**Hand-over note: indoor delivery robot**

I visited a specialist maker of handling equipment that sells through dealers to hospitals, offices and small warehouses. They want a self-driving delivery robot: a flat open deck that people load by hand, and a touch screen at the front, above the load. It takes over the walking with crates. Volume is 1,000 a year.

What they need:

- **Load:** 100 kg in 400 × 300 mm crates, centre of gravity up to 250 mm above the deck. Deck no higher than 400 mm.
- **Routes:** indoors and dry, at 1 m/s, along aisles 650 mm wide. Overall length under 700 mm.
- **Floors:** square sills of 10 mm, gaps of 30 mm, short ramps of 7 degrees.
- **Duty:** 9 hours on one charge, driving half of the time at about 0.8 m/s.
- **Mass:** under 55 kg, so that two people can lift it into a van.
- **Screen:** centre between 1.1 and 1.4 m, for standing staff.
- **Rough use:** people will pull it about by hand, with 300 N backwards or downwards. They will lean on the screen with 150 N.
- **Safety:** anyone can stop it from the front or the rear. It stops when it touches something ahead. It holds on the ramp with the power cut, and staff can still push it away when the battery is flat.

What it must fit:

- The dealers' racks, held by four M8 bolts on 394 × 294 mm.
- The existing charging dock, with two contacts on the rear centre line, 70 and 100 mm above the floor. The robot docks empty.

Dealers do the repairs with hand tools. They must reach the electronics, battery and wheels without taking the whole machine apart.

# The design

**What the floor asks**

1. **Load cases.** I plan for a 48 kg robot, so 148 kg loaded.
   - Starting at 0.5 m/s² with 2% rolling drag takes 74 + 29 = 103 N.
   - A 7 degree ramp takes 148 × 9.81 × sin 7° + 29 = 206 N.
   - Stopping from 1 m/s in 0.4 m is 1.25 m/s², or 185 N.

**Turning and driving**

2. **Two driven wheels near mid-length, four casters.** Driven wheels at the rear would need only two casters, but the front would then swing on a radius of over 500 mm. From the middle, the furthest point is the handle, at 370 mm.

3. **Hub motors.** A geared motor inboard would have 48 mm between battery cage and swing arm, or would take the battery's place. A 174 mm hub motor needs no gearing and turns at 110 rpm for 1 m/s.
   - Starting asks 52 N × 0.087 m = 4.5 N m of each, against 6 rated. The ramp asks 9.0, against a 15 peak, so ramps must be short.
   - With 385 N on the tyre, the shaft sees 385 × 38 mm = 14.6 N m at the arm's face, about 46 MPa at its flat.

**Keeping six wheels on the floor**

4. **Two-stage springing for the tyres.** At a ramp's foot, casters 178 mm ahead and behind leave the tyre hanging 178 × tan 7° / 2 = 11 mm, so the arm drops 15 mm. A coil that alone gave each tyre its loaded 385 N would push with 770 N in all, more than the empty robot's 471 N.
   - A soft coil (6.2 N/mm, 24 mm preloaded, 148 N) works on a 67 mm lever against the wheel's 94. With the wheel's weight it gives about 140 N.
   - A rubber spring on the arm's tail joins in 0.6 mm up and takes the tyre's share of the payload.
   - The pivot is 81 mm high and 94 mm ahead, so braking removes 81/94 = 0.86 of its force from the tyre.

5. **Casters on upright posts.** A 48 mm trailing arm would be simpler, but a 24 mm caster trail would vary its lever from 24 to 72 mm. Two posts in dry bushes make the spring work alike whichever way the caster points.
   - Front casters rest on rubber, against pitching. Rear ones have a 3.5 N/mm spring and leave the weight to the tyres.
   - The 76 mm wheel sinks 3.1 mm into a 30 mm gap. Its flat tread is 32 mm wide, since a 24 mm one could drop into a gap that it points along. The front casters stand 96 mm from the centre line, where they swivel about 2 mm clear of the bumper's carrier.

**Carrying 100 kg at 341 mm**

6. **Three plates on posts.** A welded frame would still need trays. Here a 5 mm steel chassis plate carries the wheels, a 4 mm steel plate carries the electronics, and an 8 mm aluminium deck carries the load. Six pillars and four deck posts join them. The battery sits low, between the wheels.

7. **The mast stands on the deck.** Running it down to the chassis would be stiffer, but would trap the deck and covers. It is a 160 × 50 mm aluminium extrusion with 2.5 mm walls.
   - 300 N at the handle gives 190 N m above the foot, or 10 MPa in the mast.
   - The foot is the harder joint: 207 N m puts about 2.0 kN on each of the two worst M6 bolts, and about 70 MPa across the deck behind it.
   - Four screws free the deck with mast and head. Pilots with 0.5 mm radial play guide a connector that floats 1.5 mm.

8. **Handle and head.** The handle is a 22 × 2 mm steel tube round the mast. Its weakest section, at the outer screw hole, sees 300 × 149 mm = 44.7 N m, about 180 MPa without the saddle's help. The head is fixed, leaning back 18.5 degrees. Its 4 mm aluminium carrier sees 56 MPa under 150 N.

**Stopping and holding**

9. **Brakes that close without power.** Each motor has a 12 N m brake: 2 × 12 / 0.087 = 276 N, against 177 N of slope. A button by the handle opens them while held, fed by a small reserve battery.

10. **Stops.** One button is on the mast, two on the rear corners. The bumper trips after 2 mm and has 7 mm left. From 0.1 m/s the robot needs 4 mm to brake and about 1.5 mm to react, so lidar and cameras must have slowed it first.

**Energy and cables**

11. **Battery.** 25.55 V × 24.3 Ah = 621 Wh. I estimate 60 W for the stated duty; nine tenths of the pack then lasts 9.3 h. The pack plugs into a floating socket, so no lead moves with it.

12. **Moving leads.** Motor cables leave through the shafts, loop at the arms and plug in under the chassis plate. Head leads run inside the mast.

**Making 1,000 a year**

- Plates and brackets: laser-cut, folded where needed. This volume doesn't pay for stamping dies.
- Mast, neck, foot, pivot forks and caster brackets: extruded aluminium, sawn and drilled. Each keeps one section along its length.
- Swing arms: milled aluminium, with shaft seat and eyes in one set-up.
- Pins, posts and spring guides: turned; caster posts are also ground.
- Shells, visor and head: moulded PC-ABS, mostly 2.5 mm thick, with draft; slides only where a recess or side opening demands them.
- Bumper skin: moulded TPE.
- Bought: motors, casters, batteries, driver, lidar, cameras, display, computer, connectors, rubber springs.

**Assembly and service**

1. Fit forks, arms, motors and caster guides to the chassis plate.
2. Add battery cage and pillars, then the middle plate with its electronics.
3. Slide the skirt on from behind and the lower shell from the front; add bumper, upper shells and top cover.
4. Build the mast on the deck, lower both onto the posts, and fit the head.
5. Insert the battery from below.

For service, four screws release the deck and six more the top cover; the boards then lie open.

**Check against the brief**

- **100 kg, centre 250 mm up:** to be tested. I estimate that it stands on 10 degrees; with the centre 400 mm up, only 5. The load tips the deck back about 1.1 degrees.
- **Deck height:** met, 341 mm against 400.
- **Crates and racks:** met. The deck is 482 mm wide with 488 mm behind the mast; four 9 mm holes lie on 394 × 294 mm, and the bolts' nuts go into the 23 mm gap under the deck.
- **Aisle:** met when driving through, 525 mm wide against 650. Turning on the spot needs 740 mm at handle height, so it can't turn round there.
- **Length:** met when driving, 621 mm from handle to deck against 700; missed with the legs out, at about 1 m, which the maker has to decide on before release.
- **1 m/s:** to be tested. The torque suffices, but 110 rpm gives 1.00 m/s, with no margin for a squeezed tyre, so the motor must be ordered for a higher speed.
- **Ramp:** to be tested, for motor heating and for grip at its foot, where I estimate that a tyre keeps only 80 N; what braking needs there has to be worked out first.
- **Gap:** to be tested, across and along. Straight across, the geometry passes. Along it, the casters' treads keep (32 - 30) / 2 = 1 mm on each edge, and with their 2 mm corners sink 2 - √(2² - 1²) = 0.3 mm. That is little, so the test must show that a loaded tread doesn't squeeze in; otherwise the casters need wider wheels.
- **Sill:** to be tested. I estimate 13 N m of the 15 available; with the load against the mast it needs a run-up of 0.05 m/s. Loaded, it slips at a crawl in reverse and must turn round, which no 650 mm aisle allows; the maker must say whether one has a sill.
- **9 hours:** to be tested; 9.3 h estimated, before the additions. Nine hours allow 621 × 0.9 / 9 = 62 W, so scanner, legs and new driver may add only 2 W. The pack also fades with age, so a larger one has to be chosen. Loaded at 1 m/s without a stop, about 6.6 h.
- **Mass:** about 48 kg by estimate, before the legs and other additions, which have 7 kg left up to 55; to be weighed with them.
- **Screen:** met, centre at 1,262 mm, between 1,100 and 1,400.
- **300 N:** missed. With its weight about 0.2 m ahead of the rear casters, the empty, braked robot tips back at 471 × 0.2 / 1.03 = 91 N, and even loaded it falls short of 300 N. The tube stays below its 235 MPa yield, but a downward pull at the handle's front draws on each rivet nut in the mast's thin wall with about 1,220 N, and at its side loads the worst one sideways with about 810 N; their hold has to be worked out and tested. Against tipping, rear legs must fold out, even with the power cut, whenever it stands or is moved by hand, to more than 300 × 1.03 / 471 = 0.66 m behind its weight. That makes it about 1 m long, past the 700 mm limit, and their drive, mass, danger to feet, room at the dock and clearance at a ramp's foot, where they could take weight off the braked tyres, have to be worked out. Pulled down at its front, the handle tips the empty robot forwards with 300 × 0.17 = 51 N m, against about 471 × 0.12 = 57 N m, so its centre of gravity has to be measured.
- **150 N:** missed when empty. The carrier takes it, at 56 MPa against a yield of about 240, but the push tips the robot with 142 N × 1.33 m = 190 N m, against about 115 N m from its weight and the push's downward part. With 100 kg centred it stands. Empty, the fold-out legs would hold it, with 471 × 0.66 = 311 N m.
- **Hand stops:** met in front, at 1,073 mm. Missed at the rear: the buttons are only 270 mm above the floor, so people must stoop. ISO 13850 asks for 600 to 1,700 mm, so a higher one must be added.
- **Stop on touch:** missed for tall things. The bumper covers only the front, near the floor, and the handle reaches about 52 mm further forward, so a wall meets the handle first. There lidar and cameras must stop the robot. Handle, head, mast and deck need safety edges in the bumper's circuit, with the same 5.5 mm to stop in. The slowing itself needs a motor driver with a safe speed limit and a safety-rated scanner. Even a small one is about 80 mm high, too tall for the lidar's 36 mm slot, so the front of the lower shell must be redrawn round it.
- **Holding on the ramp:** to be tested for grip, also with the legs out. The brakes give 276 N against 177, but with the load against the mast I estimate only 105 N of grip a tyre, against 89 needed.
- **Pushing when flat:** to be tested, on the reserve battery.
- **Dock:** met empty by the contacts, 70 and 100 mm up; whether the legs can fold out beside it, whether it clears the deck, which reaches 6 mm further back, and whether its voltage suits the pack must still be checked. Loaded, the contacts would sit about 10 mm low.
- **Repairs:** met, with hand tools: four screws free the battery, two a hub motor. Battery and wheels need the robot laid on its side.

The model that follows doesn't have the legs, the added safety edges, the scanner, the new motor driver, the larger battery, the higher rear button or the faster motors yet. All seven hold up its release.

design.py (build123d, millimetres) builds the pieces and their assembly, and ends with product, the parts list, where each made piece names the folder of its shop programs. Its other words: bodies: what moves as one, the first standing still; joins: how the copies of a body hold; joints: a tree, each at 0 in the pose drawn; stops: copies that meet at the end of a range; loops: pins that close a linkage; rolls: how it runs on the floor; springs: their two ends; cables: drawn only; order: each copy with the way it comes from, and how far; show: about six seconds of the product at work; along: threaded on before the wire is fixed; bends: pressed aside as the other moves; carries: the load of its use; yearly: how many are made in a year; spec: the ratings, loads, sizes and flows of such a product; drives: what moves each axis; tools: tool points with their payload; tolerances: datums, sizes and fits that matter, by piece. Part 1 of 4:

FILE: design.py
"""Flat-deck delivery robot: differential drive on two hub motors, four sprung casters, front mast with screen. The front is -y."""
import math
from functools import cache

from build123d import *


SIDES = (1, -1)  # the robot's left (+x), then its right
WALL = 2.5  # mouldings
SEAM = 0.2
CLEAR = {2.2: 2.5, 2.9: 3.3, 3: 3.4, 4: 4.5, 5: 5.5, 6: 6.6}
PITCH = {3: 0.5, 4: 0.7, 5: 0.8, 6: 1.0}
PILOT = {2.2: 1.7, 2.9: 2.3}  # for tapping screws
PCB = 1.6
CLINCH = (5.4, 7.9)  # self-clinching nut M4: hole, body
INSERTS = {3: (4, 4), 4: (5, 6)}  # heat-set: hole, length
RIVET_NUT = (9, 14.5)  # blind, M6, with a small countersunk head: hole, length as set
RIB, RIB_DRAFT = 1.3, 0.5  # at its free edge
# Every machine screw carries a nylon locking patch

# Plans of the base: half width, then for front and rear: length, end radius, corner radius, side radius
LOWER_PLAN = (262.5, (279, 295, 185, 330), (279, 300, 190, 420))
BAND_PLAN = (250, (280, 290, 168, 335), (272, 300, 170, 470))
SLOT_PLAN = (256, (135, 650, 70, 200), (135, 650, 70, 200))

# Frame
CHASSIS_Z, CHASSIS_T, CHASSIS_INSET, CHASSIS_HALF = 112, 5, 14, 222
CHASSIS_TOP = CHASSIS_Z + CHASSIS_T
MID_Z, MID_T, MID_INSET = 221, 4, 7
MID_TOP = MID_Z + MID_T
DECK_TOP, DECK_T, DECK_CHAMFER = 341, 8, 0.5
DECK_Z = DECK_TOP - DECK_T
PILLAR_D, POST_D, POST_THREAD, POST_CHAMFER = 14, 15, 18, 0.5
PILLARS = [(s * x, y) for x, y in ((108, -105), (165, 116), (36, 214)) for s in SIDES]  # x
POSTS = [(s * x, y) for x, y in ((89, -92), (107, 138)) for s in SIDES]
STANDOFF_L = 80
STANDOFFS = [(s * x, y) for x, y in ((220, -45), (90, 230)) for s in SIDES]
DECK_OUTLINE = [(0, -298, 125), (241, -158, 90), (241, 182, 150), (0, 322, 230), (-241, 182, 150), (-241, -158, 90)]
RACK_HOLES, RACK_HOLE_D = [(s * 197, y) for y in (-130, 164) for s in SIDES], 9
SIDE_HOLES = [(s * 231, 39 + 25 * k) for k in range(3) for s in SIDES]
FOOT_BOLTS = [(s * x, y) for x, y in ((40, 0), (20, 15), (20, -15)) for s in SIDES]
TRAY_POST_Y, MAST_WAY_D = 264, 24
# The mast's socket lies on a steel plate, between two pilots that enter the deck before the plug meets it
SOCKET_PLATE, PILOTS, SOCKET_COVER_SCREWS = (152, 40, WALL), [(s * 67, 0) for s in SIDES], [(s * 45, 0) for s in SIDES]
PILOT_BODY, PILOT_PIN, PILOT_TIP, PILOT_THREAD, PILOT_HOLE = (12, 25), (8, 20), (4, 7), 9, 9

# Lower shells
SKIRT_Z, SKIRT_LEAN, SKIRT_EDGE, SKIRT_TOP = 48, 3.2, 204, 211
SKIRT_NECK, SKIRT_LEDGE = 24, 52
SHELL_INSET = WALL + SEAM
BAND_Z = 220
SHELL_TOP = BAND_Z - 0.5
SLOT_Z, SLOT_LEAN, LINER_T = 184, 8, 1
SEAM_LINE = [(-107, 40), (-104, 74), (-99, 80), (-36, 177), (-31, 189), (-22, 203), (-4, SKIRT_TOP)]  # y, z
EAR_END, EAR_HOLES, EAR_HOLE_Z, EAR_PAD = 66, (15, 41), 215.5, 5.5
TOWER_D, TOWER_DRAFT, TOWER_WALL, TOWER_FOOT = 11, 1.2, 2, 7
# Each tower, and the way in which its web runs to the wall
FRONT_WEBS = {(s * x, y): (s * u, v) for (x, y), (u, v) in (((188, -140), (5, -3)), ((48, -232), (0, -1))) for s in SIDES}
REAR_WEBS = {(195, 140): (1, 0), (-195, 140): (-1, 0), (0, 240): (0, 1)}
FRONT_TOWERS, REAR_TOWERS = list(FRONT_WEBS), list(REAR_WEBS)
ROOF_RIBS, ROOF_RIB_H = [s * x for x in (30, 100, 165) for s in SIDES], 10
# Each tip of the skirt has a tab, screwed to a standoff under the chassis plate, and on it a tongue that laps behind the front shell
TAB_SCREWS, TAB_STANDOFF, TAB_T, TAB_INNER, TAB_FRONT, TAB_TONGUE = [(s * 225.5, -112) for s in SIDES], 55, 3, 219.5, -119, 14
TAB_TOP = CHASSIS_Z - TAB_STANDOFF
SLOT_NOTCH, SLOT_WALL, SLOT_WALL_Y, SLOT_WALL_SCREWS = (58, 188), (70, 35, 22, 2), -129, [(s * 22, 14) for s in SIDES]  # the shell slides off past the lidar
EYE_AT, EYE_LEAN = (0, -257, 162), 17  # recess of the floor camera
EYE_BOTTOM, EYE_HALF, EYE_FLANK = -21, 38, 24
SIDE_LAMP = [(-98.5, 80), (-35.5, 177), (-29, 167), (-50, 135), (-45, 121), (-48, 110), (-71, 78)]  # y, z
LAMP_GROOVES, LAMP_GROOVE_W = [(-45.5, 152, 30), (-66.5, 94, 26)], 1.6  # y, z, length; they run along the slant
LAMP_SLANT, LAMP_AT, LAMP_BOARD, LAMP_SCREWS = 57, (238, -58, 124), (72, 12), (-30, 30)
REAR_LAMP = [(52, 191), (212, 191), (208, 177), (64, 177)]  # x, z
CONTACT, CONTACT_Z, CONTACT_STUD, LUG_T, LUG_L = (70, 10, 2), (70, 100), 12, 1.6, 14
BUMPER_Z, BUMPER_TOP, BUMPER_OUT, BUMPER_WALL = 47, 91, 5, 2
BUMPER_END = [(-143, 40), (-143, 66), (-174, 97)]  # y, z
BUMPER_SWITCH_Z, BUMPER_LEAD_D = 68, 6
# Behind the skin lie the switch, a foam strip and a carrier that is screwed under the chassis plate; the shell is cut away there
BUMPER_SWITCH, BUMPER_FOAM, BUMPER_SWITCH_END = (16, 3.2), (25, 12), -176
FOAM_INSET = BUMPER_WALL - BUMPER_OUT + BUMPER_SWITCH[1]
EDGE_INSET, EDGE_Z, EDGE_FLANGE = FOAM_INSET + BUMPER_FOAM[1], BUMPER_SWITCH_Z - BUMPER_FOAM[0] / 2, (16, 3)
EDGE_GUSSETS, EDGE_SCREWS = [s * x for x in (15, 60, 105, 145, 180) for s in SIDES], [(s * x, y) for x, y in ((38, -251), (163, -196)) for s in SIDES]
BUMPER_GAP = [(-156, 40), (-159, 70), (-179, BUMPER_TOP + 0.3)]  # y, z

# Upper band
BAND_LEAN, BAND_CREASE, BAND_EDGE, BAND_BEVEL, BAND_LEDGE = 1.6, 263, 301, 6, 36
BAND_TOP = MID_TOP + STANDOFF_L + WALL
SCOOP = [(BAND_Z - 6, 11), (238, 12.5), (252, 8), (BAND_CREASE, 0)]  # z, how far the front recedes
BAND_SEAM_Y, SEAM_SCREW_Y, SEAM_SCREW_Z, TONGUE_Y, TONGUE_TOP = 128, 116, (230, 290), 106, 297
SEAM_RIB = (9, 2)  # it takes the inserts of the seam's screws
VISOR_LINE = [(-300, 268.5), (-147, 264.5, 10), (-125, 293), (-124, 330)]  # y, z
VISOR_TAB = [(99, 262), (71, 294, 10), (-71, 294, 10), (-99, 262)]  # x, z
DEPTH_AT, DEPTH_TURN, DEPTH_WINDOW, DEPTH_OPENING = (130, -225, 287), 35, (86, 21), (68, 13)
DOWN_AT, DOWN_TILT, DOWN_POCKET, DOWN_WINDOW, DOWN_HOLE = (0, -267, 256), 30, (100, 26), (72, 17), 12
REAR_WINDOW, REAR_WINDOW_Z = (70, 18), 270
REAR_STOP_X, STOP_HOLE = 138, 16.2
WINDOW_T, COVER_T, COVER_INSET = 1.5, 2, 10
COVER_TOP, VISOR_INSET = BAND_TOP + COVER_T, COVER_INSET + 1
PORT_AT, PORT_BLOCK, PORT_PITCH, PORT_BAY, PORT_WALL, PORT_HOLE = (200, 72), (44, 90, 22.5), 28, 10, 2, 16.2
PORT_SCREWS, PORT_WINDOW, PORT_WINDOW_X = [(-15, t * PORT_PITCH / 2) for t in SIDES], (24, 16, 4), -8
# M12 connectors to IEC 61076-2, for rear mounting in an M16 x 1.5 hole: flange, length of the M16 thread, tail; then the depth of the M12 x 1 thread and the insert's diameter
PORT_FLANGE, PORT_THREAD, PORT_TAIL, M12_THREAD, M12_INSERT = (20, 3), 10, (14, 9), 9, 8.2
# Each has another coding, so that no plug enters a wrong one: poles, their circle, their pins, the keys' angles
CODINGS = {"A": (5, 5, 1, (90,)), "B": (5, 5, 1, (60, 120)), "D": (4, 5, 1, (90, 180)), "T": (4, 5.8, 1.5, (0, 90, 180))}

# Drive. Each tyre carries 140 N empty, from a soft coil spring that is 24 mm preloaded, and 385 N under 100 kg, when the arm bears on its rubber spring too.
# At the foot of a 7 degree ramp the wheel hangs 11 mm lower at most, and keeps 80 N or more; loaded, a 3 mm hollow leaves it 200 N.
# 0.5 m/s2 and rolling ask 52 N of each, or 4.5 N m. Braking takes 0.86 of its force off a tyre. Down 7 degrees, where 100 kg ask 90 N of each,
# a friction of 0.8 leaves it 155 N with the load centred, 135 N with its centre 400 up, and 105 N with it against the mast.
WHEEL_D, WHEEL_W, AXLE_Y = 174, 46, 9
AXLE_Z = WHEEL_D / 2
TRACK = 390
SHAFT_D, SHAFT_FLAT, SHAFT_END = 16, 6.5, 67
ARM_X, ARM_T, ARM_HUB, ARM_EYE, ARM_SOLE = 146, 22, 13, 11, 81
CLEVIS, CLEVIS_GAP, CLEVIS_BASE, CLEVIS_PIN, CLEVIS_SCREW = (40, 24, 41), 24.4, 12, 31, 7
DOWEL, DOWEL_X, DOWEL_PLAY, DOWEL_POSITION = (4, 12), 15, 0.1, 0.04  # two to a clevis, pressed into it and sliding in the plate: they hold a wheel straight within 0.3 degree
PIVOT_Y, ANCHOR_Y, CRANK_Y = -85, -113, -10
PIVOT_Z, STRUT_Z = CHASSIS_Z - CLEVIS_PIN, CHASSIS_TOP + CLEVIS_PIN
ARM_RANGE = (-9.3, 6)  # 15 mm down, until the lug lands on the plate, and 10 mm up, until the strut closes
ARM_OUTLINE = [(PIVOT_Y - ARM_HUB, PIVOT_Z - ARM_HUB, 12), (-42, PIVOT_Z - ARM_HUB, 12), (-24, ARM_SOLE, 10), (37, ARM_SOLE, 7), (46, 68, 6), (71, 71, 2), (71, ARM_SOLE, 2), (47, ARM_SOLE, 7), (38, 96, 5), (20, 98, 20),
               (9, 133, 7), (40, 138, 2), (40, 150, 2), (CRANK_Y + ARM_EYE / 2, STRUT_Z + ARM_EYE, 20), (CRANK_Y - ARM_EYE, STRUT_Z + ARM_EYE, 9), (-25, PIVOT_Z + ARM_HUB, 18), (PIVOT_Y - ARM_HUB, PIVOT_Z + ARM_HUB, 12)]
ARM_SLOT, ARM_SLOT_Z = 10.4, STRUT_Z - 14
CAP, CAP_SCREW = (ARM_T, 48, 10), 15
ARM_BUFFER, ARM_BUFFER_Y = (20, 30), 60  # a rubber spring of 33 N/mm, which the arm meets 0.6 mm up at the wheel
PIN_D, PIN_PLAY, PIN_END_PLAY, PIN_HEAD, CLIP_GROOVE, CLIP_T = 8, 0.05, 0.35, (12, 2), 6, 0.7  # DIN 6799 clip
BUSH_WALL, ARM_BUSH = 1, (PIN_D, 9.5, 15)  # bore, length, flange
STRUT_SEAT_D, STRUT_SEAT_T, STRUT_FRONT, STRUT_BACK = 30, 3, 18, 21
STRUT_ROD_D, STRUT_ROD_L, STRUT_COLLAR, STRUT_TUBE_D, STRUT_TUBE_L, STRUT_EYE = 10, 46, 10.8, 21, 46, 10
DRIVE_SPRING = dict(wire=3.2, outer=30, active_coils=9, free_length=88, fitted_length=CRANK_Y - ANCHOR_Y - STRUT_FRONT - STRUT_BACK)

# Casters, about the swivel axis. Each rises and falls on two upright posts, so its spring works alike whichever way it trails.
CASTERS = [(s * x, y) for x, y in ((96, -178), (115, 178)) for s in SIDES]  # as far out as they swivel clear of bumper and skirt
CASTER_D, CASTER_W, CASTER_TRAIL, CASTER_H, CASTER_PLATE = 76, 32, 24, 96, (46, 70, 2.5)  # wider than a 30 mm gap
CASTER_BOLTS = [(s * 16, t * 28) for t in SIDES for s in SIDES]
SLIDE_T, SLIDE_CORNERS = 6, [(40, 10), (24, 36)]
SLIDE_TOP = CASTER_H + SLIDE_T
GUIDE_D, GUIDE_PLAY, GUIDES, GUIDE_WASHER = 15, 0.05, [(s * 30, 0) for s in SIDES], (18, 6.4, 1.6)
GUIDE_BUSH = (GUIDE_D, 12, 23)
BRACKET, BRACKET_FOOT, BRACKET_WINDOW = (84, 56, 43), (14, 6), (30, 35)
BRACKET_TOP, BRACKET_SCREWS = CHASSIS_TOP + BRACKET[2], [(s * 49, t * 18) for t in SIDES for s in SIDES]
CASTER_OPENING = (BRACKET[0], 32, 3)
BUFFER, BUFFER_STUD, BUMP_PAD, BUFFERS = (15, CHASSIS_Z - SLIDE_TOP), 10, (16, 2), [(0, t * 26) for t in SIDES]
FRONT_RANGE, REAR_RANGE = (-10, 4), (0, 8)
GUIDE_SHOULDER = (18, CHASSIS_TOP - BUSH_WALL - FRONT_RANGE[1] - SLIDE_TOP)  # on the front posts: it meets the lower bush before the buffers are crushed
SEAT_D, SEAT_T, SEAT_SPIGOT, SEAT_STUB = 24, 2, (15, 6), (8, 2.4)
SPRING_ROOF = CHASSIS_TOP + BRACKET_WINDOW[1]
CASTER_SPRING_L = SPRING_ROOF - SLIDE_TOP - 2 * SEAT_T
# Empty, the robot stands at the drawn height: each front caster (90 N) bears on two rubber buffers of 35 N/mm, and its soft spring (73 N) follows the floor down;
# each rear caster (20 N) has only a light spring (3.5 N/mm), which leaves the weight to the tyres. 100 kg sink the front 1 mm and the rear 8 mm, onto its pads, and each caster then carries 175 N.
FRONT_SPRING = dict(wire=2, outer=20, active_coils=5, free_length=59, fitted_length=CASTER_SPRING_L)
REAR_SPRING = dict(wire=1.8, outer=20, active_coils=5, free_length=49.5, fitted_length=CASTER_SPRING_L)

# Battery and electronics
# The battery stands on a hatch in an opening of the chassis plate, and comes out downward after four screws. The cage guides it into a socket in the roof, so no lead moves with it.
BATTERY, BATTERY_Y = (168, 180, 78), -4
# Drawer connectors for the battery and the mast: a tapered nose enters a shroud, and each socket floats 1.5 mm every way under two shoulder screws
DRAWER_NOSE, DRAWER_BODY, DRAWER_FLANGE, DRAWER_PLAY, DRAWER_FLOAT = (28, 12), (34, 18), (58, 22, 2), 0.2, 1.5
DRAWER_SCREWS, DRAWER_SHOULDER, DRAWER_HEAD = [(s * 24, 0) for s in SIDES], 4, (10, 2)
BATTERY_NOSE, BATTERY_SOCKET_H, MAST_NOSE, MAST_SOCKET_TAIL, MAST_PLUG = 12, 14, 16, 6, (58, 18, 18)
BATTERY_TOP, BAY = CHASSIS_Z + BATTERY[2], (BATTERY[0] + 2, BATTERY[1] + 2, 4)
HATCH, HATCH_CORNER, HATCH_SCREWS = (184, 222, 3), (22, 18), [(s * 55, t * 101) for t in SIDES for s in SIDES]
PAD, PAD_R, PAD_FREE, BATTERY_PAD = (130, 100), 6, 6, 4  # open-cell foam, squeezed by a third
CAGE_T, CAGE_W, CAGE_L, CAGE_FOOT, CAGE_LIP, CAGE_LIP_Y = 1.5, BAY[0], BAY[1] - 6, 18, (60, 14), BAY[1] / 2
CAGE_H = BATTERY_TOP + BATTERY_PAD + CAGE_T - CHASSIS_TOP
CAGE_WINDOWS, CAGE_WINDOW, CAGE_WINDOW_R = (-38, 38), (56, 44), 8
CAGE_SCREWS = [(s * 97, y) for y in (-55, 55) for s in SIDES]
DRIVER, DRIVER_Y, DRIVER_SCREWS = (150, 97, 31), -5, [(s * 55, t * 53) for t in SIDES for s in SIDES]
BOARD_STANDOFF = 8
POWER_BOARD, POWER_AT, POWER_PROPS = (180, 116), (0, 135), [(13, 53), (2, 17)]  # two more posts take the push of its plugs
CONTROL_BOARD, CONTROL_AT = (120, 76), (0, -105)
HUB, HUB_AT, HUB_SCREWS = (44, 96, 18), (-160, -70), [(0, 53), (0, -53)]
RESERVE, RESERVE_AT, RESERVE_SCREWS = (56, 106, 18), (160, -70), [(0, 58), (0, -58)]  # a small battery that only opens the brakes
LIDAR_Y, LIDAR_D, LIDAR_H, LIDAR_FLANGE = -226, 44, 31, 54
LIDAR_SCREWS = [(s * 21, t * 21) for t in SIDES for s in SIDES]
CAMERA, CAMERA_SCREW, CAMERA_LENSES = (66, 18, 12), 22, (-22, 0, 22)
PLUG_WAY = (20, 10, 2)  # passes a USB plug
STAND_T, STAND_W, STAND_FOOT, STAND_SCREW = 2, 60, 34, (20, 27)
DOWN_STAND_W, DOWN_STAND_Y, DOWN_STAND_FOOT, DOWN_STAND_SCREW, DOWN_STAND_TIP = 72, -240, 26, (30, 18), 8.5
WAY_D, MOTOR_WAYS, LAMP_WAYS = 25, [(s * 100, 102) for s in SIDES], [(s * 155, 30) for s in SIDES]
BATTERY_WAY, NOSE_WAY, TAIL_WAY, BUMPER_WAY, LIDAR_WAY = (-50, 66), (-70, -107), (0, 202), (0, -215), (0, LIDAR_Y + 19)
MOTOR_SOCKET_D, MOTOR_SOCKET_TAIL, MOTOR_PLUG_L = 20, 18, 32
CHASSIS_WAYS, MID_WAYS = [BUMPER_WAY, TAIL_WAY], [*MOTOR_WAYS, *LAMP_WAYS, BATTERY_WAY, NOSE_WAY, TAIL_WAY]
POWER_PLUGS = {"battery": (-72, -34), "driver": (72, -34), "dock": (0, 50), "charger": (-17, 50), "switch": (-34, 50), "release": (-46, 50), "stop 1": (40, 50), "stop 2": (60, 50), "stop 3": (-64, 50),
               "pack": (-82, -10), "computer": (-23, 26), "hub": (73, 36), "accessory": (83, 36), "control": (82, 8), "logic": (55, 11), "brake 1": (83, -13), "brake 2": (75, -13), "reserve": (-33, 40)}
CONTROL_PLUGS = {"power": (-4, -27), "driver": (-38, 31), "lamp 1": (18, 31), "lamp 2": (-18, 31), "lamp 3": (6, 31), "lamp 4": (-6, 31), "ring": (36, -31), "bumper": (-38, -31), "usb": (-53, 0),
                 "service": (53, 12), "expansion": (53, -9.5)}

# Mast
MAST_Y, MAST_W, MAST_D, MAST_R, MAST_TOP = -227, 160, 50, 18, 1150
MAST_WALL, MAST_WEB = 2.5, 54
MAST_FRONT, MAST_BACK = MAST_Y - MAST_D / 2, MAST_Y + MAST_D / 2
MAST_SCREWS = [(s * 39, z) for z in (357, 385) for s in SIDES]
FOOT, FOOT_R = (104, 44.6, 56), 3
PANEL, PANEL_Z, PANEL_FACE, PANEL_WALL = (112, 449, 11), 904, 96, 2.2
PANEL_SCREWS = (1000, 905, 815, 725)
RING, RING_W, RING_Z, RING_DEEP = (78, 250), 9.5, 987, 2
RING_LEDS, RING_BOARD_Z, RING_SCREWS, RING_PLUG_Z = 108, 3.6, (1030, 930), 960
RING_LEDGE, RING_WALL, RING_BRIDGES, RING_BRIDGE = 1.2, 1.4, 12, (1.8, 3)  # low bridges cross the channel behind the ring, between two LEDs
STOP_Z, LEGEND = 1073, (43, 0.5)
STOP_COLLAR, STOP_WAY = 22, 18  # a collar round the button's nut takes a blow straight to the mast: its bore, and the mast's hole
HANDLE_D, HANDLE_WALL, HANDLE_Z, HANDLE_R, HANDLE_HALF, HANDLE_END = 22, 2, 1032, 68, 121, 59
HANDLE_SCREWS, SADDLE = (-40, 0, 40), (110, 20, 3)
RELEASE_AT, RELEASE_HOLE = (38, 1066), 16  # the brakes' button, under the thumb of a hand on the handle
SLEEVE_D, PLUG_GRIP = 10, 0.05
HANDLE_Y = MAST_BACK + SADDLE[2] + HANDLE_D / 2
NECK_W, NECK_PLUG_Z, NECK_V, NECK_PAD, NECK_WAY = 70, 1098, -62, 56, 22
NECK_SCREWS = [(s * 24, z) for z in (1118, 1140) for s in SIDES]
NECK_BOLTS = [(s * 25, NECK_V + t * 18) for t in SIDES for s in SIDES]
HOOD_W, HOOD_Z, HOOD_KNEE, HOOD_OUT, HOOD_SCREWS = 146, 1088, 1120, 27, [(s * 46, 1136) for s in SIDES]

# Head, about the middle of the glass: x across, y up the screen, z out of it
HEAD_AT, HEAD_LEAN, HEAD, HEAD_R, HEAD_FLARE = (0, -285, 1262), 18.5, (336, 234), 24, 14
HEAD_BACK = [(-135, 19, 20), (-60, 22, 45), (25, 23, 55), (150, 23, 58)]  # y, depth at the sides, depth in the middle
SCREEN, GLASS_T, GLASS_LIP, PANEL_LCD = (310, 174), 2, 1.8, (320, 186, 6)
CARRIER, CARRIER_Z = (300, 218, 4), -13
CARRIER_BACK = CARRIER_Z - CARRIER[2]
# Windows (width, height, radius, x, y): two that save weight, one at each row of the computer's sockets, and a notch for the microphones' plugs
CARRIER_WINDOWS = [(50, 110, 14, 112, 15), (50, 110, 14, -112, 15), (90, 32, 6, 0, -13), (125, 56, 6, -22.5, 109), (226, 10, 3, 0, -109)]
NECK_EXIT = CARRIER_BACK - 14
HEAD_SCREWS = [(s * 120, t * 102) for t in SIDES for s in SIDES]
FACE_CAMERA, LIGHT_SENSOR = (-65, 102), (-43, 102)  # the light sensor has only its window
FISHEYE_DEEP, FISHEYE_HOLE, FISHEYE_BEZEL = 30, 12.2, (36, 4)
MIC_HOLES, MIC_SIDE_Y, MIC_DEEP, MIC_D = (-125, -62, 62, 125), 48, 12, 2
SIDE_KEY, SIDE_KEY_Y, FLAP, FLAP_Y = (18, 7), 22, (76, 9), -15
SPEAKERS, SPEAKER_D, SPEAKER_CAN, SPEAKER_SEAT = [(s * 85, 25) for s in SIDES], 50, 18, -37
COMPUTER, COMPUTER_Y, COMPUTER_SCREWS = (110, 76, 16), 42, [(s * 49, t * 32) for t in SIDES for s in SIDES]
MIC_BOARD, MIC_PORT, MIC_PLUG, MIC_SEAL_T = (26, 9), -8, 6, 1  # a microphone lies behind each hole, sealed to the wall

HEAD_PLACE = Location(HEAD_AT, (90 - HEAD_LEAN, 0, 0))
PANEL_PLACE = Location((0, MAST_FRONT, PANEL_Z), (90, 0, 0))
UP, DOWN, FRONT, BACK = (0, 0, 1), (0, 0, -1), (0, -1, 0), (0, 1, 0)
FAR = 400


# ---------------------------------------------------------------- shapes that many pieces use

def tan(degrees):
    return math.tan(math.radians(degrees))


def polar(r, degrees):
    return r * math.cos(math.radians(degrees)), r * math.sin(math.radians(degrees))


def facing(at, way, across=None):
    """The place at a point with its z along a direction."""
    return Location(Plane(at, x_dir=across, z_dir=way))


def outline(points):
    """A face through corners (u, v) or (u, v, radius)."""
    corners, stops = [Vector(*p[:2]) for p in points], []
    for k, (corner, point) in enumerate(zip(corners, points)):
        a, b = ((corners[j % len(corners)] - corner).normalized() for j in (k - 1, k + 1))
        r, half = point[2] if len(point) > 2 else 0, math.acos(max(-1, a.dot(b))) / 2
        stops.append((corner + a * (r / math.tan(half)), corner + (a + b).normalized() * (r / math.sin(half) - r), corner + b * (r / math.tan(half))) if r else (corner,))
    edges = []
    for here, after in zip(stops, stops[1:] + stops[:1]):
        edges += [Edge.make_three_point_arc(*here)] if len(here) == 3 else []
        edges += [Edge.make_line(here[-1], after[0])] if (after[0] - here[-1]).length > 1e-6 else []
    face = Face(Wire(edges))
    return face if face.normal_at().Z > 0 else -face


def oblong(w, h, r=0, x=0, y=0):
    return [(x + s * w / 2, y + t * h / 2, r) for s, t in ((-1, -1), (1, -1), (1, 1), (-1, 1))]


def stadium(w, h, x=0, y=0):
    """Corners of a slot, with a short flat at each end so that all slots loft alike."""
    return oblong(w, h, min(w, h) / 2 - 0.25, x, y)


def grown(points, by):
    """The corners of an outline that lies further out by a distance."""
    corners, out = [Vector(*p[:2]) for p in points], []
    turn = math.copysign(1, sum(a.cross(b).Z for a, b in zip(corners, corners[1:] + corners[:1])))
    for k, (corner, point) in enumerate(zip(corners, points)):
        a, b = (corner - corners[k - 1]).normalized(), (corners[(k + 1) % len(corners)] - corner).normalized()
        m, n = (Vector(d.Y, -d.X) * turn for d in (a, b))
        moved, r = corner + (m + n) * (by / (1 + m.dot(n))), point[2] if len(point) > 2 else 0
        out.append((moved.X, moved.Y, max(r + by * math.copysign(1, a.cross(b).Z * turn), 0.3) if r else 0))
    return out


ACROSS = {"x": (Plane.YZ, 1), "y": (Plane.XZ, -1), "z": (Plane.XY, 1)}


def prism(axis, points, start, end):
    """An outline drawn across an axis, from one coordinate to another."""
    plane, way = ACROSS[axis]
    return Solid.extrude(plane.offset(way * start) * outline(points), plane.z_dir * (way * (end - start)))


def lofted(axis, *rows):
    """Straight flanks between outlines: each row is a coordinate and the corners there."""
    plane, way = ACROSS[axis]
    return Solid.make_loft([plane.offset(way * at) * outline(points).outer_wire() for at, points in rows], ruled=True)


def block(x0, x1, y0, y1, z0, z1):
    return Solid.make_box(abs(x1 - x0), abs(y1 - y0), abs(z1 - z0), Plane((min(x0, x1), min(y0, y1), min(z0, z1))))


def rod(at, way, d, length, draft=0):
    """A cylinder from a point along a direction; with draft it widens on the way."""
    plane = Plane(at, z_dir=way)
    return Solid.make_cone(d / 2, d / 2 + length * tan(draft), length, plane) if draft else Solid.make_cylinder(d / 2, length, plane)


def turned(profile):
    """A profile of (radius, z) revolved about z."""
    return Solid.revolve(Plane.XZ * outline(profile), 360, Axis.Z)


def bent(path, t, r=None):
    """The corners of a sheet's section: path is its one face, and the metal lies to the left of it."""
    corners, near, far, r = [Vector(*p) for p in path], [], [], r or t
    for k, corner in enumerate(corners):
        ways = [(q - p).normalized() for p, q in zip(corners, corners[1:])][max(k - 1, 0):k + 1]
        m, n = (Vector(-d.Y, d.X) for d in (ways[0], ways[-1]))
        other, turn = corner + (m + n) * (t / (1 + m.dot(n))), ways[0].cross(ways[-1]).Z
        radii = (0, 0) if len(ways) == 1 else (r + t, r) if turn > 0 else (r, r + t)
        near.append((corner.X, corner.Y, radii[0]))
        far.append((other.X, other.Y, radii[1]))
    return near + far[::-1]


def bore(holes):
    """The drills for a list of holes: (point on the face, direction, diameter, depth[, countersink])."""
    tools = [rod(Vector(at) - Vector(way) * 0.5, way, d, depth + 0.5) for at, way, d, depth, *_ in holes]
    return tools + [rod(Vector(at) - Vector(way), way, sink[0] + 2, (sink[0] - d) / 2 + 1.1, -45) for at, way, d, _, *sink in holes if sink]


def plan_arcs(plan, end, recede=0):
    """Side, corner and end arc of a plan's quarter (end -1 the front, 1 the rear): centre, radius, first and last angle."""
    half, (length, r_end, r_corner, r_side) = plan[0], plan[1 if end < 0 else 2]
    a, b = Vector(0, length - recede - r_end), Vector(half - r_side, 0)
    d, ra, rb = (b - a).length, r_end - r_corner, r_side - r_corner
    e, along = (b - a) / d, (ra * ra - rb * rb + d * d) / (2 * d)
    c = max((a + e * along + Vector(-e.Y, e.X) * (s * math.sqrt(ra * ra - along * along)) for s in SIDES), key=lambda p: p.X + p.Y)
    first, second = (math.degrees(math.atan2((c - o).Y, (c - o).X)) for o in (b, a))
    return [(Vector(o.X, end * o.Y), r, end * u, end * v) for o, r, u, v in ((b, r_side, 0, first), (c, r_corner, first, second), (a, r_end, second, 90))]


def plan_wire(plan, inset, z=0, recede=0):
    halves = []
    for end in (-1, 1):
        side, corner, nose = ([o + Vector(*polar(r - inset, u + (v - u) * f), z) for f in (0, 0.5, 1)] for o, r, u, v in plan_arcs(plan, end, recede * (end < 0)))
        over = lambda arc: [Vector(-p.X, p.Y, z) for p in arc[::-1]]
        halves.append([side, corner, [nose[0], nose[2], over(nose)[2]], over(corner), over(side)])
    return Wire([Edge.make_three_point_arc(*arc) for arc in halves[1] + [arc[::-1] for arc in halves[0][::-1]]])


def plan_body(plan, rows):
    """A plan swept through rows of (z, inset)."""
    return Solid.make_loft([plan_wire(plan, inset, z) for z, inset in rows], ruled=True)


def on_plan(plan, inset, lean, z, side=1, x=None, y=None):
    """The place on a leaning wall, its z pointing out: at a given y, or at the rear at a given x."""
    for o, r, u, v in plan_arcs(plan, 1 if y is None else math.copysign(1, y)):
        ratio = (x - o.X if y is None else y - o.Y) / (r - inset)
        angle = math.degrees((math.acos if y is None else math.asin)(max(-1, min(1, ratio))))
        if min(u, v) - 1e-6 <= angle <= max(u, v) + 1e-6:
            at, (nx, ny) = o + Vector(*polar(r - inset, angle), z), polar(1, angle)
            return facing((side * at.X, at.Y, z), (side * nx, ny, tan(lean)), (-ny, side * nx, 0))


def into(place, d, depth, *sink):
    """A hole that goes into the face at a place."""
    return (tuple(place.position), tuple(-place.z_axis.direction), d, depth, *sink)


# ---------------------------------------------------------------- lower shells

def lower_inset(z, more=0):
    return more + (z - SKIRT_Z) * tan(SKIRT_LEAN)


def lower_body(more, z0=30, z1=230):
    return plan_body(LOWER_PLAN, [(z, lower_inset(z, more)) for z in (z0, z1)])


def on_lower(z, more=0, **where):
    return on_plan(LOWER_PLAN, lower_inset(z, more), SKIRT_LEAN, z, **where)


EYE_PLACE = Location(EYE_AT, (90 - EYE_LEAN, 0, 0))


def eye_outline(half, bottom, top, r):
    wide = half + (top - bottom) * tan(EYE_FLANK)
    return [(-half, bottom, r), (half, bottom, r), (wide, top), (-wide, top)]


def towers(places, top, less=0):
    """Hollow towers that stand on the chassis plate; each has an insert in its foot, for a screw from below."""
    floor = CHASSIS_TOP + less * TOWER_FOOT / TOWER_WALL
    return [rod((x, y, floor), UP, TOWER_D - 2 * less, top - floor, TOWER_DRAFT) for x, y in places]


def tower_holes(places):
    return bore([((x, y, CHASSIS_TOP), UP, INSERTS[4][0], TOWER_FOOT + 1) for x, y in places])


def rib(start, way, length, z0, z1, t=RIB):
    """An upright rib that runs from a place in plan; it thickens from z0 to z1 by its draft."""
    along = Vector(*way).normalized()
    a, b, side = Vector(*start), Vector(*start) + along * length, along.cross(Vector(UP))
    corners = lambda half: [tuple(end + side * (s * half))[:2] for end, s in ((a, 1), (b, 1), (b, -1), (a, -1))]
    return lofted("z", *((z, corners(t / 2 + abs(z - z0) * tan(RIB_DRAFT))) for z in (z0, z1)))


def ear_joint(less=0):
    """All that lies inside the two planes on which the shell's ears bear on the skirt; they run along y, so that either shell slides off."""
    corners = [(on_lower(z, SHELL_INSET + WALL + less, y=EAR_END + 2).position.X, z) for z in (SKIRT_EDGE, 230)]
    return prism("y", corners + [(-x, z) for x, z in corners[::-1]], -FAR, FAR)


def ear_pads(z0, z1):
    """One in line with each screw."""
    return [rib(tuple((place * Pos(0, 0, -20)).position)[:2], tuple(place.z_axis.direction)[:2], 30, z0, z1, EAR_PAD) for place in EAR_PLACES]


@cache
def lower_shell_body(less):
    """The lower front shell as a solid, smaller all round by a distance: the lidar slot and the camera recess are taken out."""
    floor, edge = SLOT_Z - less, lower_inset(SLOT_Z, SHELL_INSET + 1.2 * less)
    with BuildPart() as slot:
        add(block(-FAR, FAR, -FAR, -20, floor - 10, 240))
        add(plan_body(LOWER_PLAN, [(floor - 11, edge - 6), (floor, edge + 5)]), mode=Mode.SUBTRACT)
        add(plan_body(SLOT_PLAN, [(z, less + (z - SLOT_Z) * tan(SLOT_LEAN) / 2) for z in (160, 250)]), mode=Mode.SUBTRACT)
    with BuildPart() as body:
        add(lower_body(SHELL_INSET + less))
        add(slot.part, mode=Mode.SUBTRACT)
        add(EYE_PLACE * lofted("z", (-less, grown(eye_outline(EYE_HALF, EYE_BOTTOM, 40, 12), less / 2)), (20, grown(eye_outline(EYE_HALF + 20, EYE_BOTTOM - 6, 40, 14), 1.2 * less))), mode=Mode.SUBTRACT)
    return body.part


EAR_PLACES = [on_lower(EAR_HOLE_Z, SHELL_INSET, side=s, y=y) for y in EAR_HOLES for s in SIDES]
LOWER_SHELL_HOLES = [into(EYE_PLACE, FISHEYE_HOLE, 4), *(into(place, CLEAR[2.2], 10) for place in EAR_PLACES)]
LOWER_SHELL_EDGE = [(y - SEAM / 2, z + SEAM / 2) for y, z in SEAM_LINE[:-1]] + [(-4, SKIRT_TOP + SEAM), (EAR_END, SKIRT_TOP + SEAM), (EAR_END + 2, 240)]  # y, z


def bumper_gap():
    return prism("x", [(-FAR, 40), *BUMPER_GAP, (-FAR, BUMPER_GAP[-1][1])], -FAR, FAR)


def slot_notch():
    (width, floor), y = SLOT_NOTCH, -SLOT_PLAN[1][0]
    return prism("y", [(-width / 2, floor, 3), (width / 2, floor, 3), (width / 2 + 1, 230), (-width / 2 - 1, 230)], y - 10, y + 15)


@cache
def make_lower_shell(drilled=True):
    roof = SLOT_Z - 1
    with BuildPart() as ribs:
        add([rib(at, way, 60, CHASSIS_TOP + 1, roof) for at, way in FRONT_WEBS.items()] + [rib((x, -100), FRONT, 180, roof - ROOF_RIB_H, roof) for x in ROOF_RIBS])
        add(lower_shell_body(WALL / 2), mode=Mode.INTERSECT)
        add(plan_body(SLOT_PLAN, [(160, -3), (SLOT_Z, 1)]), mode=Mode.SUBTRACT)
    with BuildPart() as pads:
        add(ear_pads(SKIRT_TOP + SEAM, SHELL_TOP))
        add(lower_body(SHELL_INSET + WALL / 2), mode=Mode.INTERSECT)
        add(ear_joint(), mode=Mode.SUBTRACT)
    with BuildPart() as shell:
        add(lower_shell_body(0))
        add(lower_shell_body(WALL), mode=Mode.SUBTRACT)
        add(prism("x", [(-FAR, 40), *LOWER_SHELL_EDGE, (-FAR, 240)], -FAR, FAR), mode=Mode.INTERSECT)
        add(block(-FAR, FAR, -FAR, FAR, SKIRT_Z, SHELL_TOP), mode=Mode.INTERSECT)
        add([bumper_gap(), slot_notch()], mode=Mode.SUBTRACT)
        add(towers(FRONT_TOWERS, roof))
        add([ribs.part, pads.part])
        add(towers(FRONT_TOWERS, SLOT_Z + 1, TOWER_WALL) + tower_holes(FRONT_TOWERS), mode=Mode.SUBTRACT)
        if drilled:
            add(bore(LOWER_SHELL_HOLES), mode=Mode.SUBTRACT)
    return shell.part


def make_slot_liner():
    with BuildPart() as liner:
        with BuildSketch():
            add(Face(plan_wire(LOWER_PLAN, lower_inset(SLOT_Z, SHELL_INSET + 6))))
            add(Face(plan_wire(SLOT_PLAN, -0.5)), mode=Mode.SUBTRACT)
            add(outline(oblong(2 * FAR, FAR, 0, 0, -102 - FAR / 2)), mode=Mode.INTERSECT)
            add(outline([(-76, -270), (76, -270), (60, -249, 4), (-60, -249, 4)]), mode=Mode.SUBTRACT)
        extrude(amount=LINER_T, dir=UP)
    return liner.part


def make_slot_wall():  # it hangs from the middle plate and closes the shell's notch behind the lidar
    width, height, foot, t = SLOT_WALL
    with BuildPart() as wall:
        add(prism("x", bent([(0, height), (0, 0), (foot, 0)], t), -width / 2, width / 2))
        add(bore(through(sized(SLOT_WALL_SCREWS, CLEAR[4]), t, t)), mode=Mode.SUBTRACT)
    return wall.part


def make_eye_window():
    with BuildPart() as window:
        with BuildSketch():
            add(outline([(x, y, r or 3) for x, y, r in grown(eye_outline(EYE_HALF, EYE_BOTTOM, 23, 12), -3)]))
            Circle(8.5, mode=Mode.SUBTRACT)
        extrude(amount=WINDOW_T)
    return window.part


@cache
def skirt_body(less):
    """The rear skirt as a solid: wall, bevel, shoulder and neck."""
    edge, top = SKIRT_EDGE - less / 4, SKIRT_TOP - less
    with BuildPart() as body:
        add(plan_body(LOWER_PLAN, [(30, lower_inset(30, less)), (edge, lower_inset(edge, less)), (top, lower_inset(top, 3 + 0.7 * less))]))
        add(plan_body(LOWER_PLAN, [(top - 1, SKIRT_NECK + less), (SHELL_TOP - less, SKIRT_NECK + less + 1)]))
    return body.part


def rear_lamp_outline(side, less=0, draft=0):
    """A rear lamp's opening, or its lens, which has draft where the wall runs most nearly along y."""
    corners = grown([(side * x, z, 2.5) for x, z in REAR_LAMP], -less)
    return lofted("y", (160, corners), *((y, grown(corners, -draft)) for y in (215, 290)))


SKIRT_HOLES = [*(into(on_lower(z, x=0), CLEAR[4], 4) for z in CONTACT_Z), *(into(place, PILOT[2.2], 17) for place in EAR_PLACES)]


def skirt_tabs():
    """Inside each tip: a rib along the seam, the tab ahead of it, and the tongue on the tab's edge."""
    (y0, z0), knee, (y2, z2) = SEAM_LINE[:3]
    lap = SHELL_INSET + WALL + SEAM / 2
    with BuildPart() as ribs:
        add(prism("x", [(y0, z0), knee, ((knee[0] + y2) / 2, (knee[1] + z2) / 2), (y0 + WALL, z0)], -FAR, FAR))
        add(lower_body(WALL / 2, SKIRT_Z), mode=Mode.INTERSECT)
        add(lofted("z", (z0, oblong(2 * TAB_INNER + 1, FAR)), (z2, oblong(2 * TAB_INNER, FAR))), mode=Mode.SUBTRACT)
    with BuildPart() as tabs:
        add(prism("x", [(TAB_FRONT, TAB_TOP - TAB_T), (knee[0], TAB_TOP - TAB_T), (knee[0], TAB_TOP + TAB_TONGUE), (TAB_FRONT + 1, TAB_TOP + TAB_TONGUE)], -FAR, FAR))
        add(lower_body(lap), mode=Mode.INTERSECT)
        add([plan_body(LOWER_PLAN, [(z, lower_inset(TAB_TOP, lap + by)) for z, by in ((TAB_TOP, WALL), (TAB_TOP + TAB_TONGUE + 1, WALL - 0.3))]), block(-TAB_INNER, TAB_INNER, -FAR, FAR, 0, FAR)], mode=Mode.SUBTRACT)
        add(bore(through(sized(TAB_SCREWS, CLEAR[5]), TAB_TOP, TAB_T)), mode=Mode.SUBTRACT)
    return [ribs.part, tabs.part]


@cache
def make_skirt(drilled=True):
    with BuildPart() as webs:
        add([rib(at, way, 60, CHASSIS_TOP + 1, SHELL_TOP) for at, way in REAR_WEBS.items()])
        add(skirt_body(WALL / 2), mode=Mode.INTERSECT)
    with BuildPart() as lugs:  # the ears' screws go into these
        add(ear_pads(SHELL_TOP, SKIRT_TOP - 1))
        add(ear_joint(), mode=Mode.INTERSECT)
        add(skirt_body(WALL / 2), mode=Mode.SUBTRACT)
    with BuildPart() as skirt:
        add(skirt_body(0))
        add(skirt_body(WALL), mode=Mode.SUBTRACT)
        add(plan_body(LOWER_PLAN, [(SKIRT_TOP, SKIRT_LEDGE), (230, SKIRT_LEDGE)]), mode=Mode.SUBTRACT)
        add(prism("x", [*SEAM_LINE, (-2, 240), (FAR, 240), (FAR, 40)], -FAR, FAR), mode=Mode.INTERSECT)
        add(block(-FAR, FAR, -FAR, FAR, 0, SKIRT_Z), mode=Mode.SUBTRACT)
        add(prism("x", [(-106, 80), (-42, 179), *SIDE_LAMP[1:]], -FAR, FAR), mode=Mode.SUBTRACT)
        add([rear_lamp_outline(s) for s in SIDES], mode=Mode.SUBTRACT)
        add(towers(REAR_TOWERS, SHELL_TOP - 1))
        add([webs.part, lugs.part, *skirt_tabs()])
        add(towers(REAR_TOWERS, SHELL_TOP + 1, TOWER_WALL) + tower_holes(REAR_TOWERS), mode=Mode.SUBTRACT)
        if drilled:
            add(bore(SKIRT_HOLES), mode=Mode.SUBTRACT)
    return skirt.part


def lamp_place(side):
    """The LED side of a side lamp's board, looking out."""
    x, y, z = LAMP_AT
    return facing((side * x, y, z), (side, 0, 0), (0, *polar(1, LAMP_SLANT)))


SIDE_LENS_FLANGE = [(-100, 71, 1), (-29, 181, 1), (-23, 169, 3), (-39, 121, 3), (-43, 106, 3), (-68, 71, 3)]  # y, z


def side_lens(side):
    """A lens that fills the skirt's notch, with a flange bonded behind the wall and two bosses for the board."""
    with BuildPart() as grooves:
        with BuildSketch(Plane.YZ.offset(230)):
            for y, z, length in LAMP_GROOVES:
                with Locations((y, z)):
                    SlotOverall(length, LAMP_GROOVE_W, rotation=LAMP_SLANT)
        extrude(amount=40)
        add(lower_body(0), mode=Mode.SUBTRACT)
    with BuildPart() as face:
        add(prism("x", grown(SIDE_LAMP, -SEAM), 230, 270))
        add(lower_body(-0.6), mode=Mode.INTERSECT)
        add([lower_body(WALL + 0.01), grooves.part], mode=Mode.SUBTRACT)
    with BuildPart() as lens:
        add(prism("x", SIDE_LENS_FLANGE, 230, 270))
        add(lower_body(WALL + 1.5), mode=Mode.SUBTRACT)
        add([lamp_place(1) * rod((u, 0, 0), UP, 4.6, 25, 1) for u in LAMP_SCREWS])
        add(lower_body(WALL), mode=Mode.INTERSECT)
        add(face.part)
        add([lamp_place(1) * rod((u, 0, -1), UP, PILOT[2.2] + 0.05, 7, -0.5) for u in LAMP_SCREWS], mode=Mode.SUBTRACT)
        if side < 0:
            mirror(about=Plane.YZ, mode=Mode.REPLACE)
    return lens.part


def make_left_side_lens():
    return side_lens(1)


def make_right_side_lens():
    return side_lens(-1)

def rear_lens(side):
    with BuildPart() as face:
        add(rear_lamp_outline(side, 0.05, 0.55))
        add(lower_body(0.8), mode=Mode.INTERSECT)
        add(lower_body(WALL + 0.01), mode=Mode.SUBTRACT)
    with BuildPart() as lens:
        add(rear_lamp_outline(side, -3.5, 0.55))
        add(lower_body(WALL), mode=Mode.INTERSECT)
        add(lower_body(WALL + 1.2), mode=Mode.SUBTRACT)
        add(face.part)
    return lens.part


def make_left_rear_lens():
    return rear_lens(1)


def make_right_rear_lens():
    return rear_lens(-1)


def led_strip(side):
    with BuildPart() as strip:
        add(block(side * 70, side * 200, 140, 290, 180, 188))
        add(lower_body(WALL + 1.2), mode=Mode.INTERSECT)
        add(lower_body(WALL + 3.2), mode=Mode.SUBTRACT)
    return strip.part


CONTACT_R = LOWER_PLAN[2][1] - lower_inset(CONTACT_Z[1]) + 2
CONTACT_HOLE = ((0, 0, CONTACT[2]), DOWN, 4, CONTACT[2] + 1)


def make_dock_contact():
    """A brass strip rolled to the skirt's rear; z points out of the skirt."""
    length, width, t = CONTACT
    with BuildPart() as contact:
        with BuildSketch(Plane.XZ):
            with BuildLine():
                CenterArc((0, -CONTACT_R), CONTACT_R + t / 2, 90 - math.degrees(length / 2 / (CONTACT_R + t / 2)), math.degrees(length / (CONTACT_R + t / 2)))
            trace(line_width=t)
        extrude(amount=width / 2, both=True)
        add(bore([CONTACT_HOLE]), mode=Mode.SUBTRACT)
    return contact.part


def bumper_body(less):
    """The skin is crowned, so that its foremost line lies over the switch."""
    z0, z1, out, half = BUMPER_Z + less, BUMPER_TOP - less, less - BUMPER_OUT, BUMPER_SWITCH[0] / 2
    rows = [(z0 - 0.3, 14), (z0, out + 3.5), (z0 + 2, out + 2), (BUMPER_SWITCH_Z - half, out), (BUMPER_SWITCH_Z + half, out), (z1 - 5, out + 1), (z1 - 1, out + 4 - less / 2), (z1 + 0.6, 9)]
    return plan_body(LOWER_PLAN, [(z, lower_inset(z, more)) for z, more in rows])


def make_bumper():
    """A skin over the safety edge. The switch trips after 2 mm, and the foam then gives 7 mm more; a stop from the 0.1 m/s to which lidar and cameras slow the robot near anything takes 5.5."""
    channel = [(-222, 44), (222, 44), (222, 68), (208, 92), (-208, 92), (-222, 68)]
    with BuildPart() as room:
        add(bumper_body(BUMPER_WALL))
        add(lofted("y", (-300, grown(channel, -2)), (-130, channel)), mode=Mode.INTERSECT)
    with BuildPart() as bumper:
        add(bumper_body(0))
        add(prism("x", [(-FAR, 40), *BUMPER_END, (-FAR, 97)], -FAR, FAR), mode=Mode.INTERSECT)
        add([lower_body(SHELL_INSET), room.part], mode=Mode.SUBTRACT)
    return bumper.part


def edge_strip(size, inset, holes=()):
    """A strip as it lies round the front, its outer face at an inset."""
    height, t = size
    with BuildPart() as strip:
        add(block(-FAR, FAR, -FAR, BUMPER_SWITCH_END, BUMPER_SWITCH_Z - height / 2, BUMPER_SWITCH_Z + height / 2))
        add(lower_body(inset), mode=Mode.INTERSECT)
        add([lower_body(inset + t), *bore(holes)], mode=Mode.SUBTRACT)
    return strip.part


BUMPER_LEAD = facing((0, lower_inset(BUMPER_SWITCH_Z, FOAM_INSET) - LOWER_PLAN[1][0], BUMPER_SWITCH_Z), FRONT)
EDGE_HOLES = [into(BUMPER_LEAD * Pos(0, 0, -BUMPER_FOAM[1]), BUMPER_LEAD_D, 4)]


def make_bumper_switch():
    return edge_strip(BUMPER_SWITCH, FOAM_INSET - BUMPER_SWITCH[1])


def make_bumper_foam():
    return edge_strip(BUMPER_FOAM, FOAM_INSET, [into(BUMPER_LEAD, BUMPER_LEAD_D, BUMPER_FOAM[1] + 1)])


def make_bumper_carrier(drilled=True):
    (reach, t), inside = EDGE_FLANGE, EDGE_INSET + WALL
    with BuildPart() as gussets:
        add([rib((x, -FAR), BACK, FAR, EDGE_Z, CHASSIS_Z - 1) for x in EDGE_GUSSETS])
        add(lower_body(inside - 1), mode=Mode.INTERSECT)
        add(plan_body(LOWER_PLAN, [(z, lower_inset(z, more)) for z, more in ((EDGE_Z - 1, inside - 0.8), (CHASSIS_Z, EDGE_INSET + reach))]), mode=Mode.SUBTRACT)
    with BuildPart() as carrier:
        add(lower_body(EDGE_INSET, EDGE_Z, CHASSIS_Z))
        add([lower_body(inside, z1=CHASSIS_Z - t), lower_body(EDGE_INSET + reach)], mode=Mode.SUBTRACT)
        add(gussets.part)
        add(prism("x", [(-FAR, 40), (BUMPER_SWITCH_END + 2, 40), (BUMPER_SWITCH_END + 4, 120), (-FAR, 120)], -FAR, FAR), mode=Mode.INTERSECT)
        add(bore(through(sized(EDGE_SCREWS, CLEAR[4]), CHASSIS_Z, t) + EDGE_HOLES * drilled), mode=Mode.SUBTRACT)
    return carrier.part


# ---------------------------------------------------------------- upper band

def band_inset(z, more=0):
    return more + (z - BAND_Z) * tan(BAND_LEAN)


def on_band(z, more=0, **where):
    return on_plan(BAND_PLAN, band_inset(z, more), BAND_LEAN, z, **where)


@cache
def band_body(less, scooped=False):
    """The band as a solid with its top bevel; scooped, it recedes under the crease at the front."""
    edge, top, start = BAND_EDGE - 0.4 * less, BAND_TOP - less, BAND_CREASE if scooped else SCOOP[0][0]
    with BuildPart() as body:
        add(plan_body(BAND_PLAN, [(start, band_inset(start, less)), (edge, band_inset(edge, less)), (top, band_inset(top, BAND_BEVEL + 0.45 * less))]))
        if scooped:
            add(Solid.make_loft([plan_wire(BAND_PLAN, band_inset(z, less), z, recede) for z, recede in SCOOP]))
    return body.part


def band_opening():
    return plan_body(BAND_PLAN, [(BAND_EDGE, BAND_LEDGE), (330, BAND_LEDGE)])


@cache
def visor_room(more=0):
    """What the visor takes of the band: two cheeks, joined over the grey tab in the middle."""
    with BuildPart() as room:
        add(prism("x", grown([*VISOR_LINE, (-300, 330)], more), -FAR, FAR))
        add(lofted("y", (-310, grown(VISOR_TAB, -0.5 - more)), (-110, grown(VISOR_TAB, 3 - more))), mode=Mode.SUBTRACT)
    return room.part


DOWN_PLACE = Location(DOWN_AT, (180 - DOWN_TILT, 0, 0))


def down_pocket(more):
    """The pocket in the scoop: the camera looks down through its roof."""
    _, y, z = DOWN_AT
    dy, dz = polar(1, DOWN_TILT)
    vee = [(y - 30 * dy, z + 30 * dz), (y + 10.5 * dy, z - 10.5 * dz), (y - 11, z - 36), (y - 40, z - 36)]
    slot = stadium(*DOWN_POCKET, 0, z - 7.5)
    with BuildPart() as pocket:
        add(lofted("y", (-290, grown(slot, more + 1)), (-245, grown(slot, more - 1))))
        add(prism("x", grown(vee, more), -FAR, FAR), mode=Mode.INTERSECT)
    return pocket.part


def standoff_holes():
    return bore([((x, y, COVER_TOP), DOWN, CLEAR[4], 8) for x, y in STANDOFFS])


SEAM_PLACES = [on_band(z, side=s, y=SEAM_SCREW_Y) for z in SEAM_SCREW_Z for s in SIDES]
FRONT_BAND_HOLES = [*(into(place, CLEAR[3], 4, 6.72) for place in SEAM_PLACES), *(into(DOWN_PLACE * Pos(x, 0, 0), DOWN_HOLE, 4) for x in CAMERA_LENSES)]


@cache
def make_front_band(drilled=True):
    with BuildPart() as room:
        add(band_body(WALL, True))
        add(down_pocket(WALL), mode=Mode.SUBTRACT)
    with BuildPart() as band:
        add(band_body(0, True))
        add([room.part, down_pocket(0)], mode=Mode.SUBTRACT)
        add([band_opening(), visor_room(), *standoff_holes()], mode=Mode.SUBTRACT)
        add(block(-FAR, FAR, -FAR, BAND_SEAM_Y - SEAM, BAND_Z, 330), mode=Mode.INTERSECT)
        if drilled:
            add(bore(FRONT_BAND_HOLES), mode=Mode.SUBTRACT)
    return band.part


REAR_STOP_PLACES = [on_band(REAR_WINDOW_Z, side=s, x=REAR_STOP_X) for s in SIDES]
REAR_BAND_HOLES = [into(place, STOP_HOLE, 4) for place in REAR_STOP_PLACES] + [into(place * Pos(0, 0, -WALL), INSERTS[3][0], 6) for place in SEAM_PLACES]


@cache
def make_rear_band(drilled=True):
    with BuildPart() as tongues:  # they lie behind the front band's ends
        add(band_body(WALL))
        add(band_body(2 * WALL), mode=Mode.SUBTRACT)
        add(prism("x", [(TONGUE_Y - 1, BAND_Z), (BAND_SEAM_Y + 2.5, BAND_Z), (BAND_SEAM_Y + 4, 330), (BAND_SEAM_Y, 330), (BAND_SEAM_Y, TONGUE_TOP), (TONGUE_Y + 1, TONGUE_TOP)], -FAR, FAR), mode=Mode.INTERSECT)
    with BuildPart() as ribs:
        add(rib((-FAR, SEAM_SCREW_Y), (1, 0), 2 * FAR, MID_TOP + 0.5, TONGUE_TOP, SEAM_RIB[0]))
        add(band_body(1.5 * WALL), mode=Mode.INTERSECT)
        add(band_body(2 * WALL + SEAM_RIB[1]), mode=Mode.SUBTRACT)
    with BuildPart() as band:
        add(band_body(0))
        add(band_body(WALL), mode=Mode.SUBTRACT)
        add(block(-FAR, FAR, BAND_SEAM_Y, FAR, BAND_Z, 330), mode=Mode.INTERSECT)
        add([tongues.part, ribs.part])
        add([band_opening(), prism("y", stadium(*REAR_WINDOW, 0, REAR_WINDOW_Z), 240, 300), *standoff_holes()], mode=Mode.SUBTRACT)
        if drilled:
            add(bore(REAR_BAND_HOLES), mode=Mode.SUBTRACT)
    return band.part


def depth_place(side):
    """The floor of a visor pocket, looking out."""
    x, y, z = DEPTH_AT
    return Location((side * x, y, z), (0, 0, side * DEPTH_TURN)) * Rot(90, 0, 0)


def depth_pockets(more):
    floor = [(-43, -12, 9), (43, -12, 9), (53, 12, 5), (-53, 12, 5)]
    mouth = [(-63, -17, 12), (63, -17, 12), (88, 14, 5), (-88, 14, 5)]
    return [depth_place(s) * lofted("z", (-more, grown(floor, 0.75 * more)), (24 - more, grown(mouth, 0.9 * more))) for s in SIDES]


def depth_openings():
    x, y, z = DEPTH_AT
    slots = [stadium(polar(DEPTH_OPENING[0], DEPTH_TURN)[0], DEPTH_OPENING[1], s * x, z) for s in SIDES]
    return [lofted("y", (y - 35, grown(slot, 0.6)), (y + 35, grown(slot, -0.6))) for slot in slots]


@cache
def visor_inside(less):
    with BuildPart() as room:
        add(band_body(less))
        add(depth_pockets(less), mode=Mode.SUBTRACT)
    return room.part


def make_visor():
    with BuildPart() as visor:
        add(band_body(0))
        add([visor_inside(WALL), *depth_pockets(0)], mode=Mode.SUBTRACT)
        add([plan_body(BAND_PLAN, [(BAND_EDGE + 3, VISOR_INSET), (330, VISOR_INSET)]), *depth_openings()], mode=Mode.SUBTRACT)
        add(plan_body(BAND_PLAN, [(BAND_Z, -1), (BAND_TOP - 1.1, -1), (BAND_TOP + 0.1, VISOR_INSET)]), mode=Mode.INTERSECT)  # draft on the top edge
        add(visor_room(), mode=Mode.INTERSECT)
    return visor.part


def window(size):
    with BuildPart() as pane:
        with BuildSketch():
            SlotOverall(*size)
        extrude(amount=WINDOW_T)
    return pane.part


def make_depth_window():
    return window(DEPTH_WINDOW)


def make_down_window():
    return window(DOWN_WINDOW)


def make_rear_window():
    return window((REAR_WINDOW[0] - 1, REAR_WINDOW[1] - 1))


def port_place(side):
    return Location((side * PORT_AT[0], PORT_AT[1], COVER_TOP), (0, 0, 90 - 90 * side))


DRAWER_CUT = [size + 2 * DRAWER_FLOAT for size in DRAWER_BODY]
COVER_SCREWS = STANDOFFS + [(x, MAST_Y + y) for x, y in SOCKET_COVER_SCREWS]
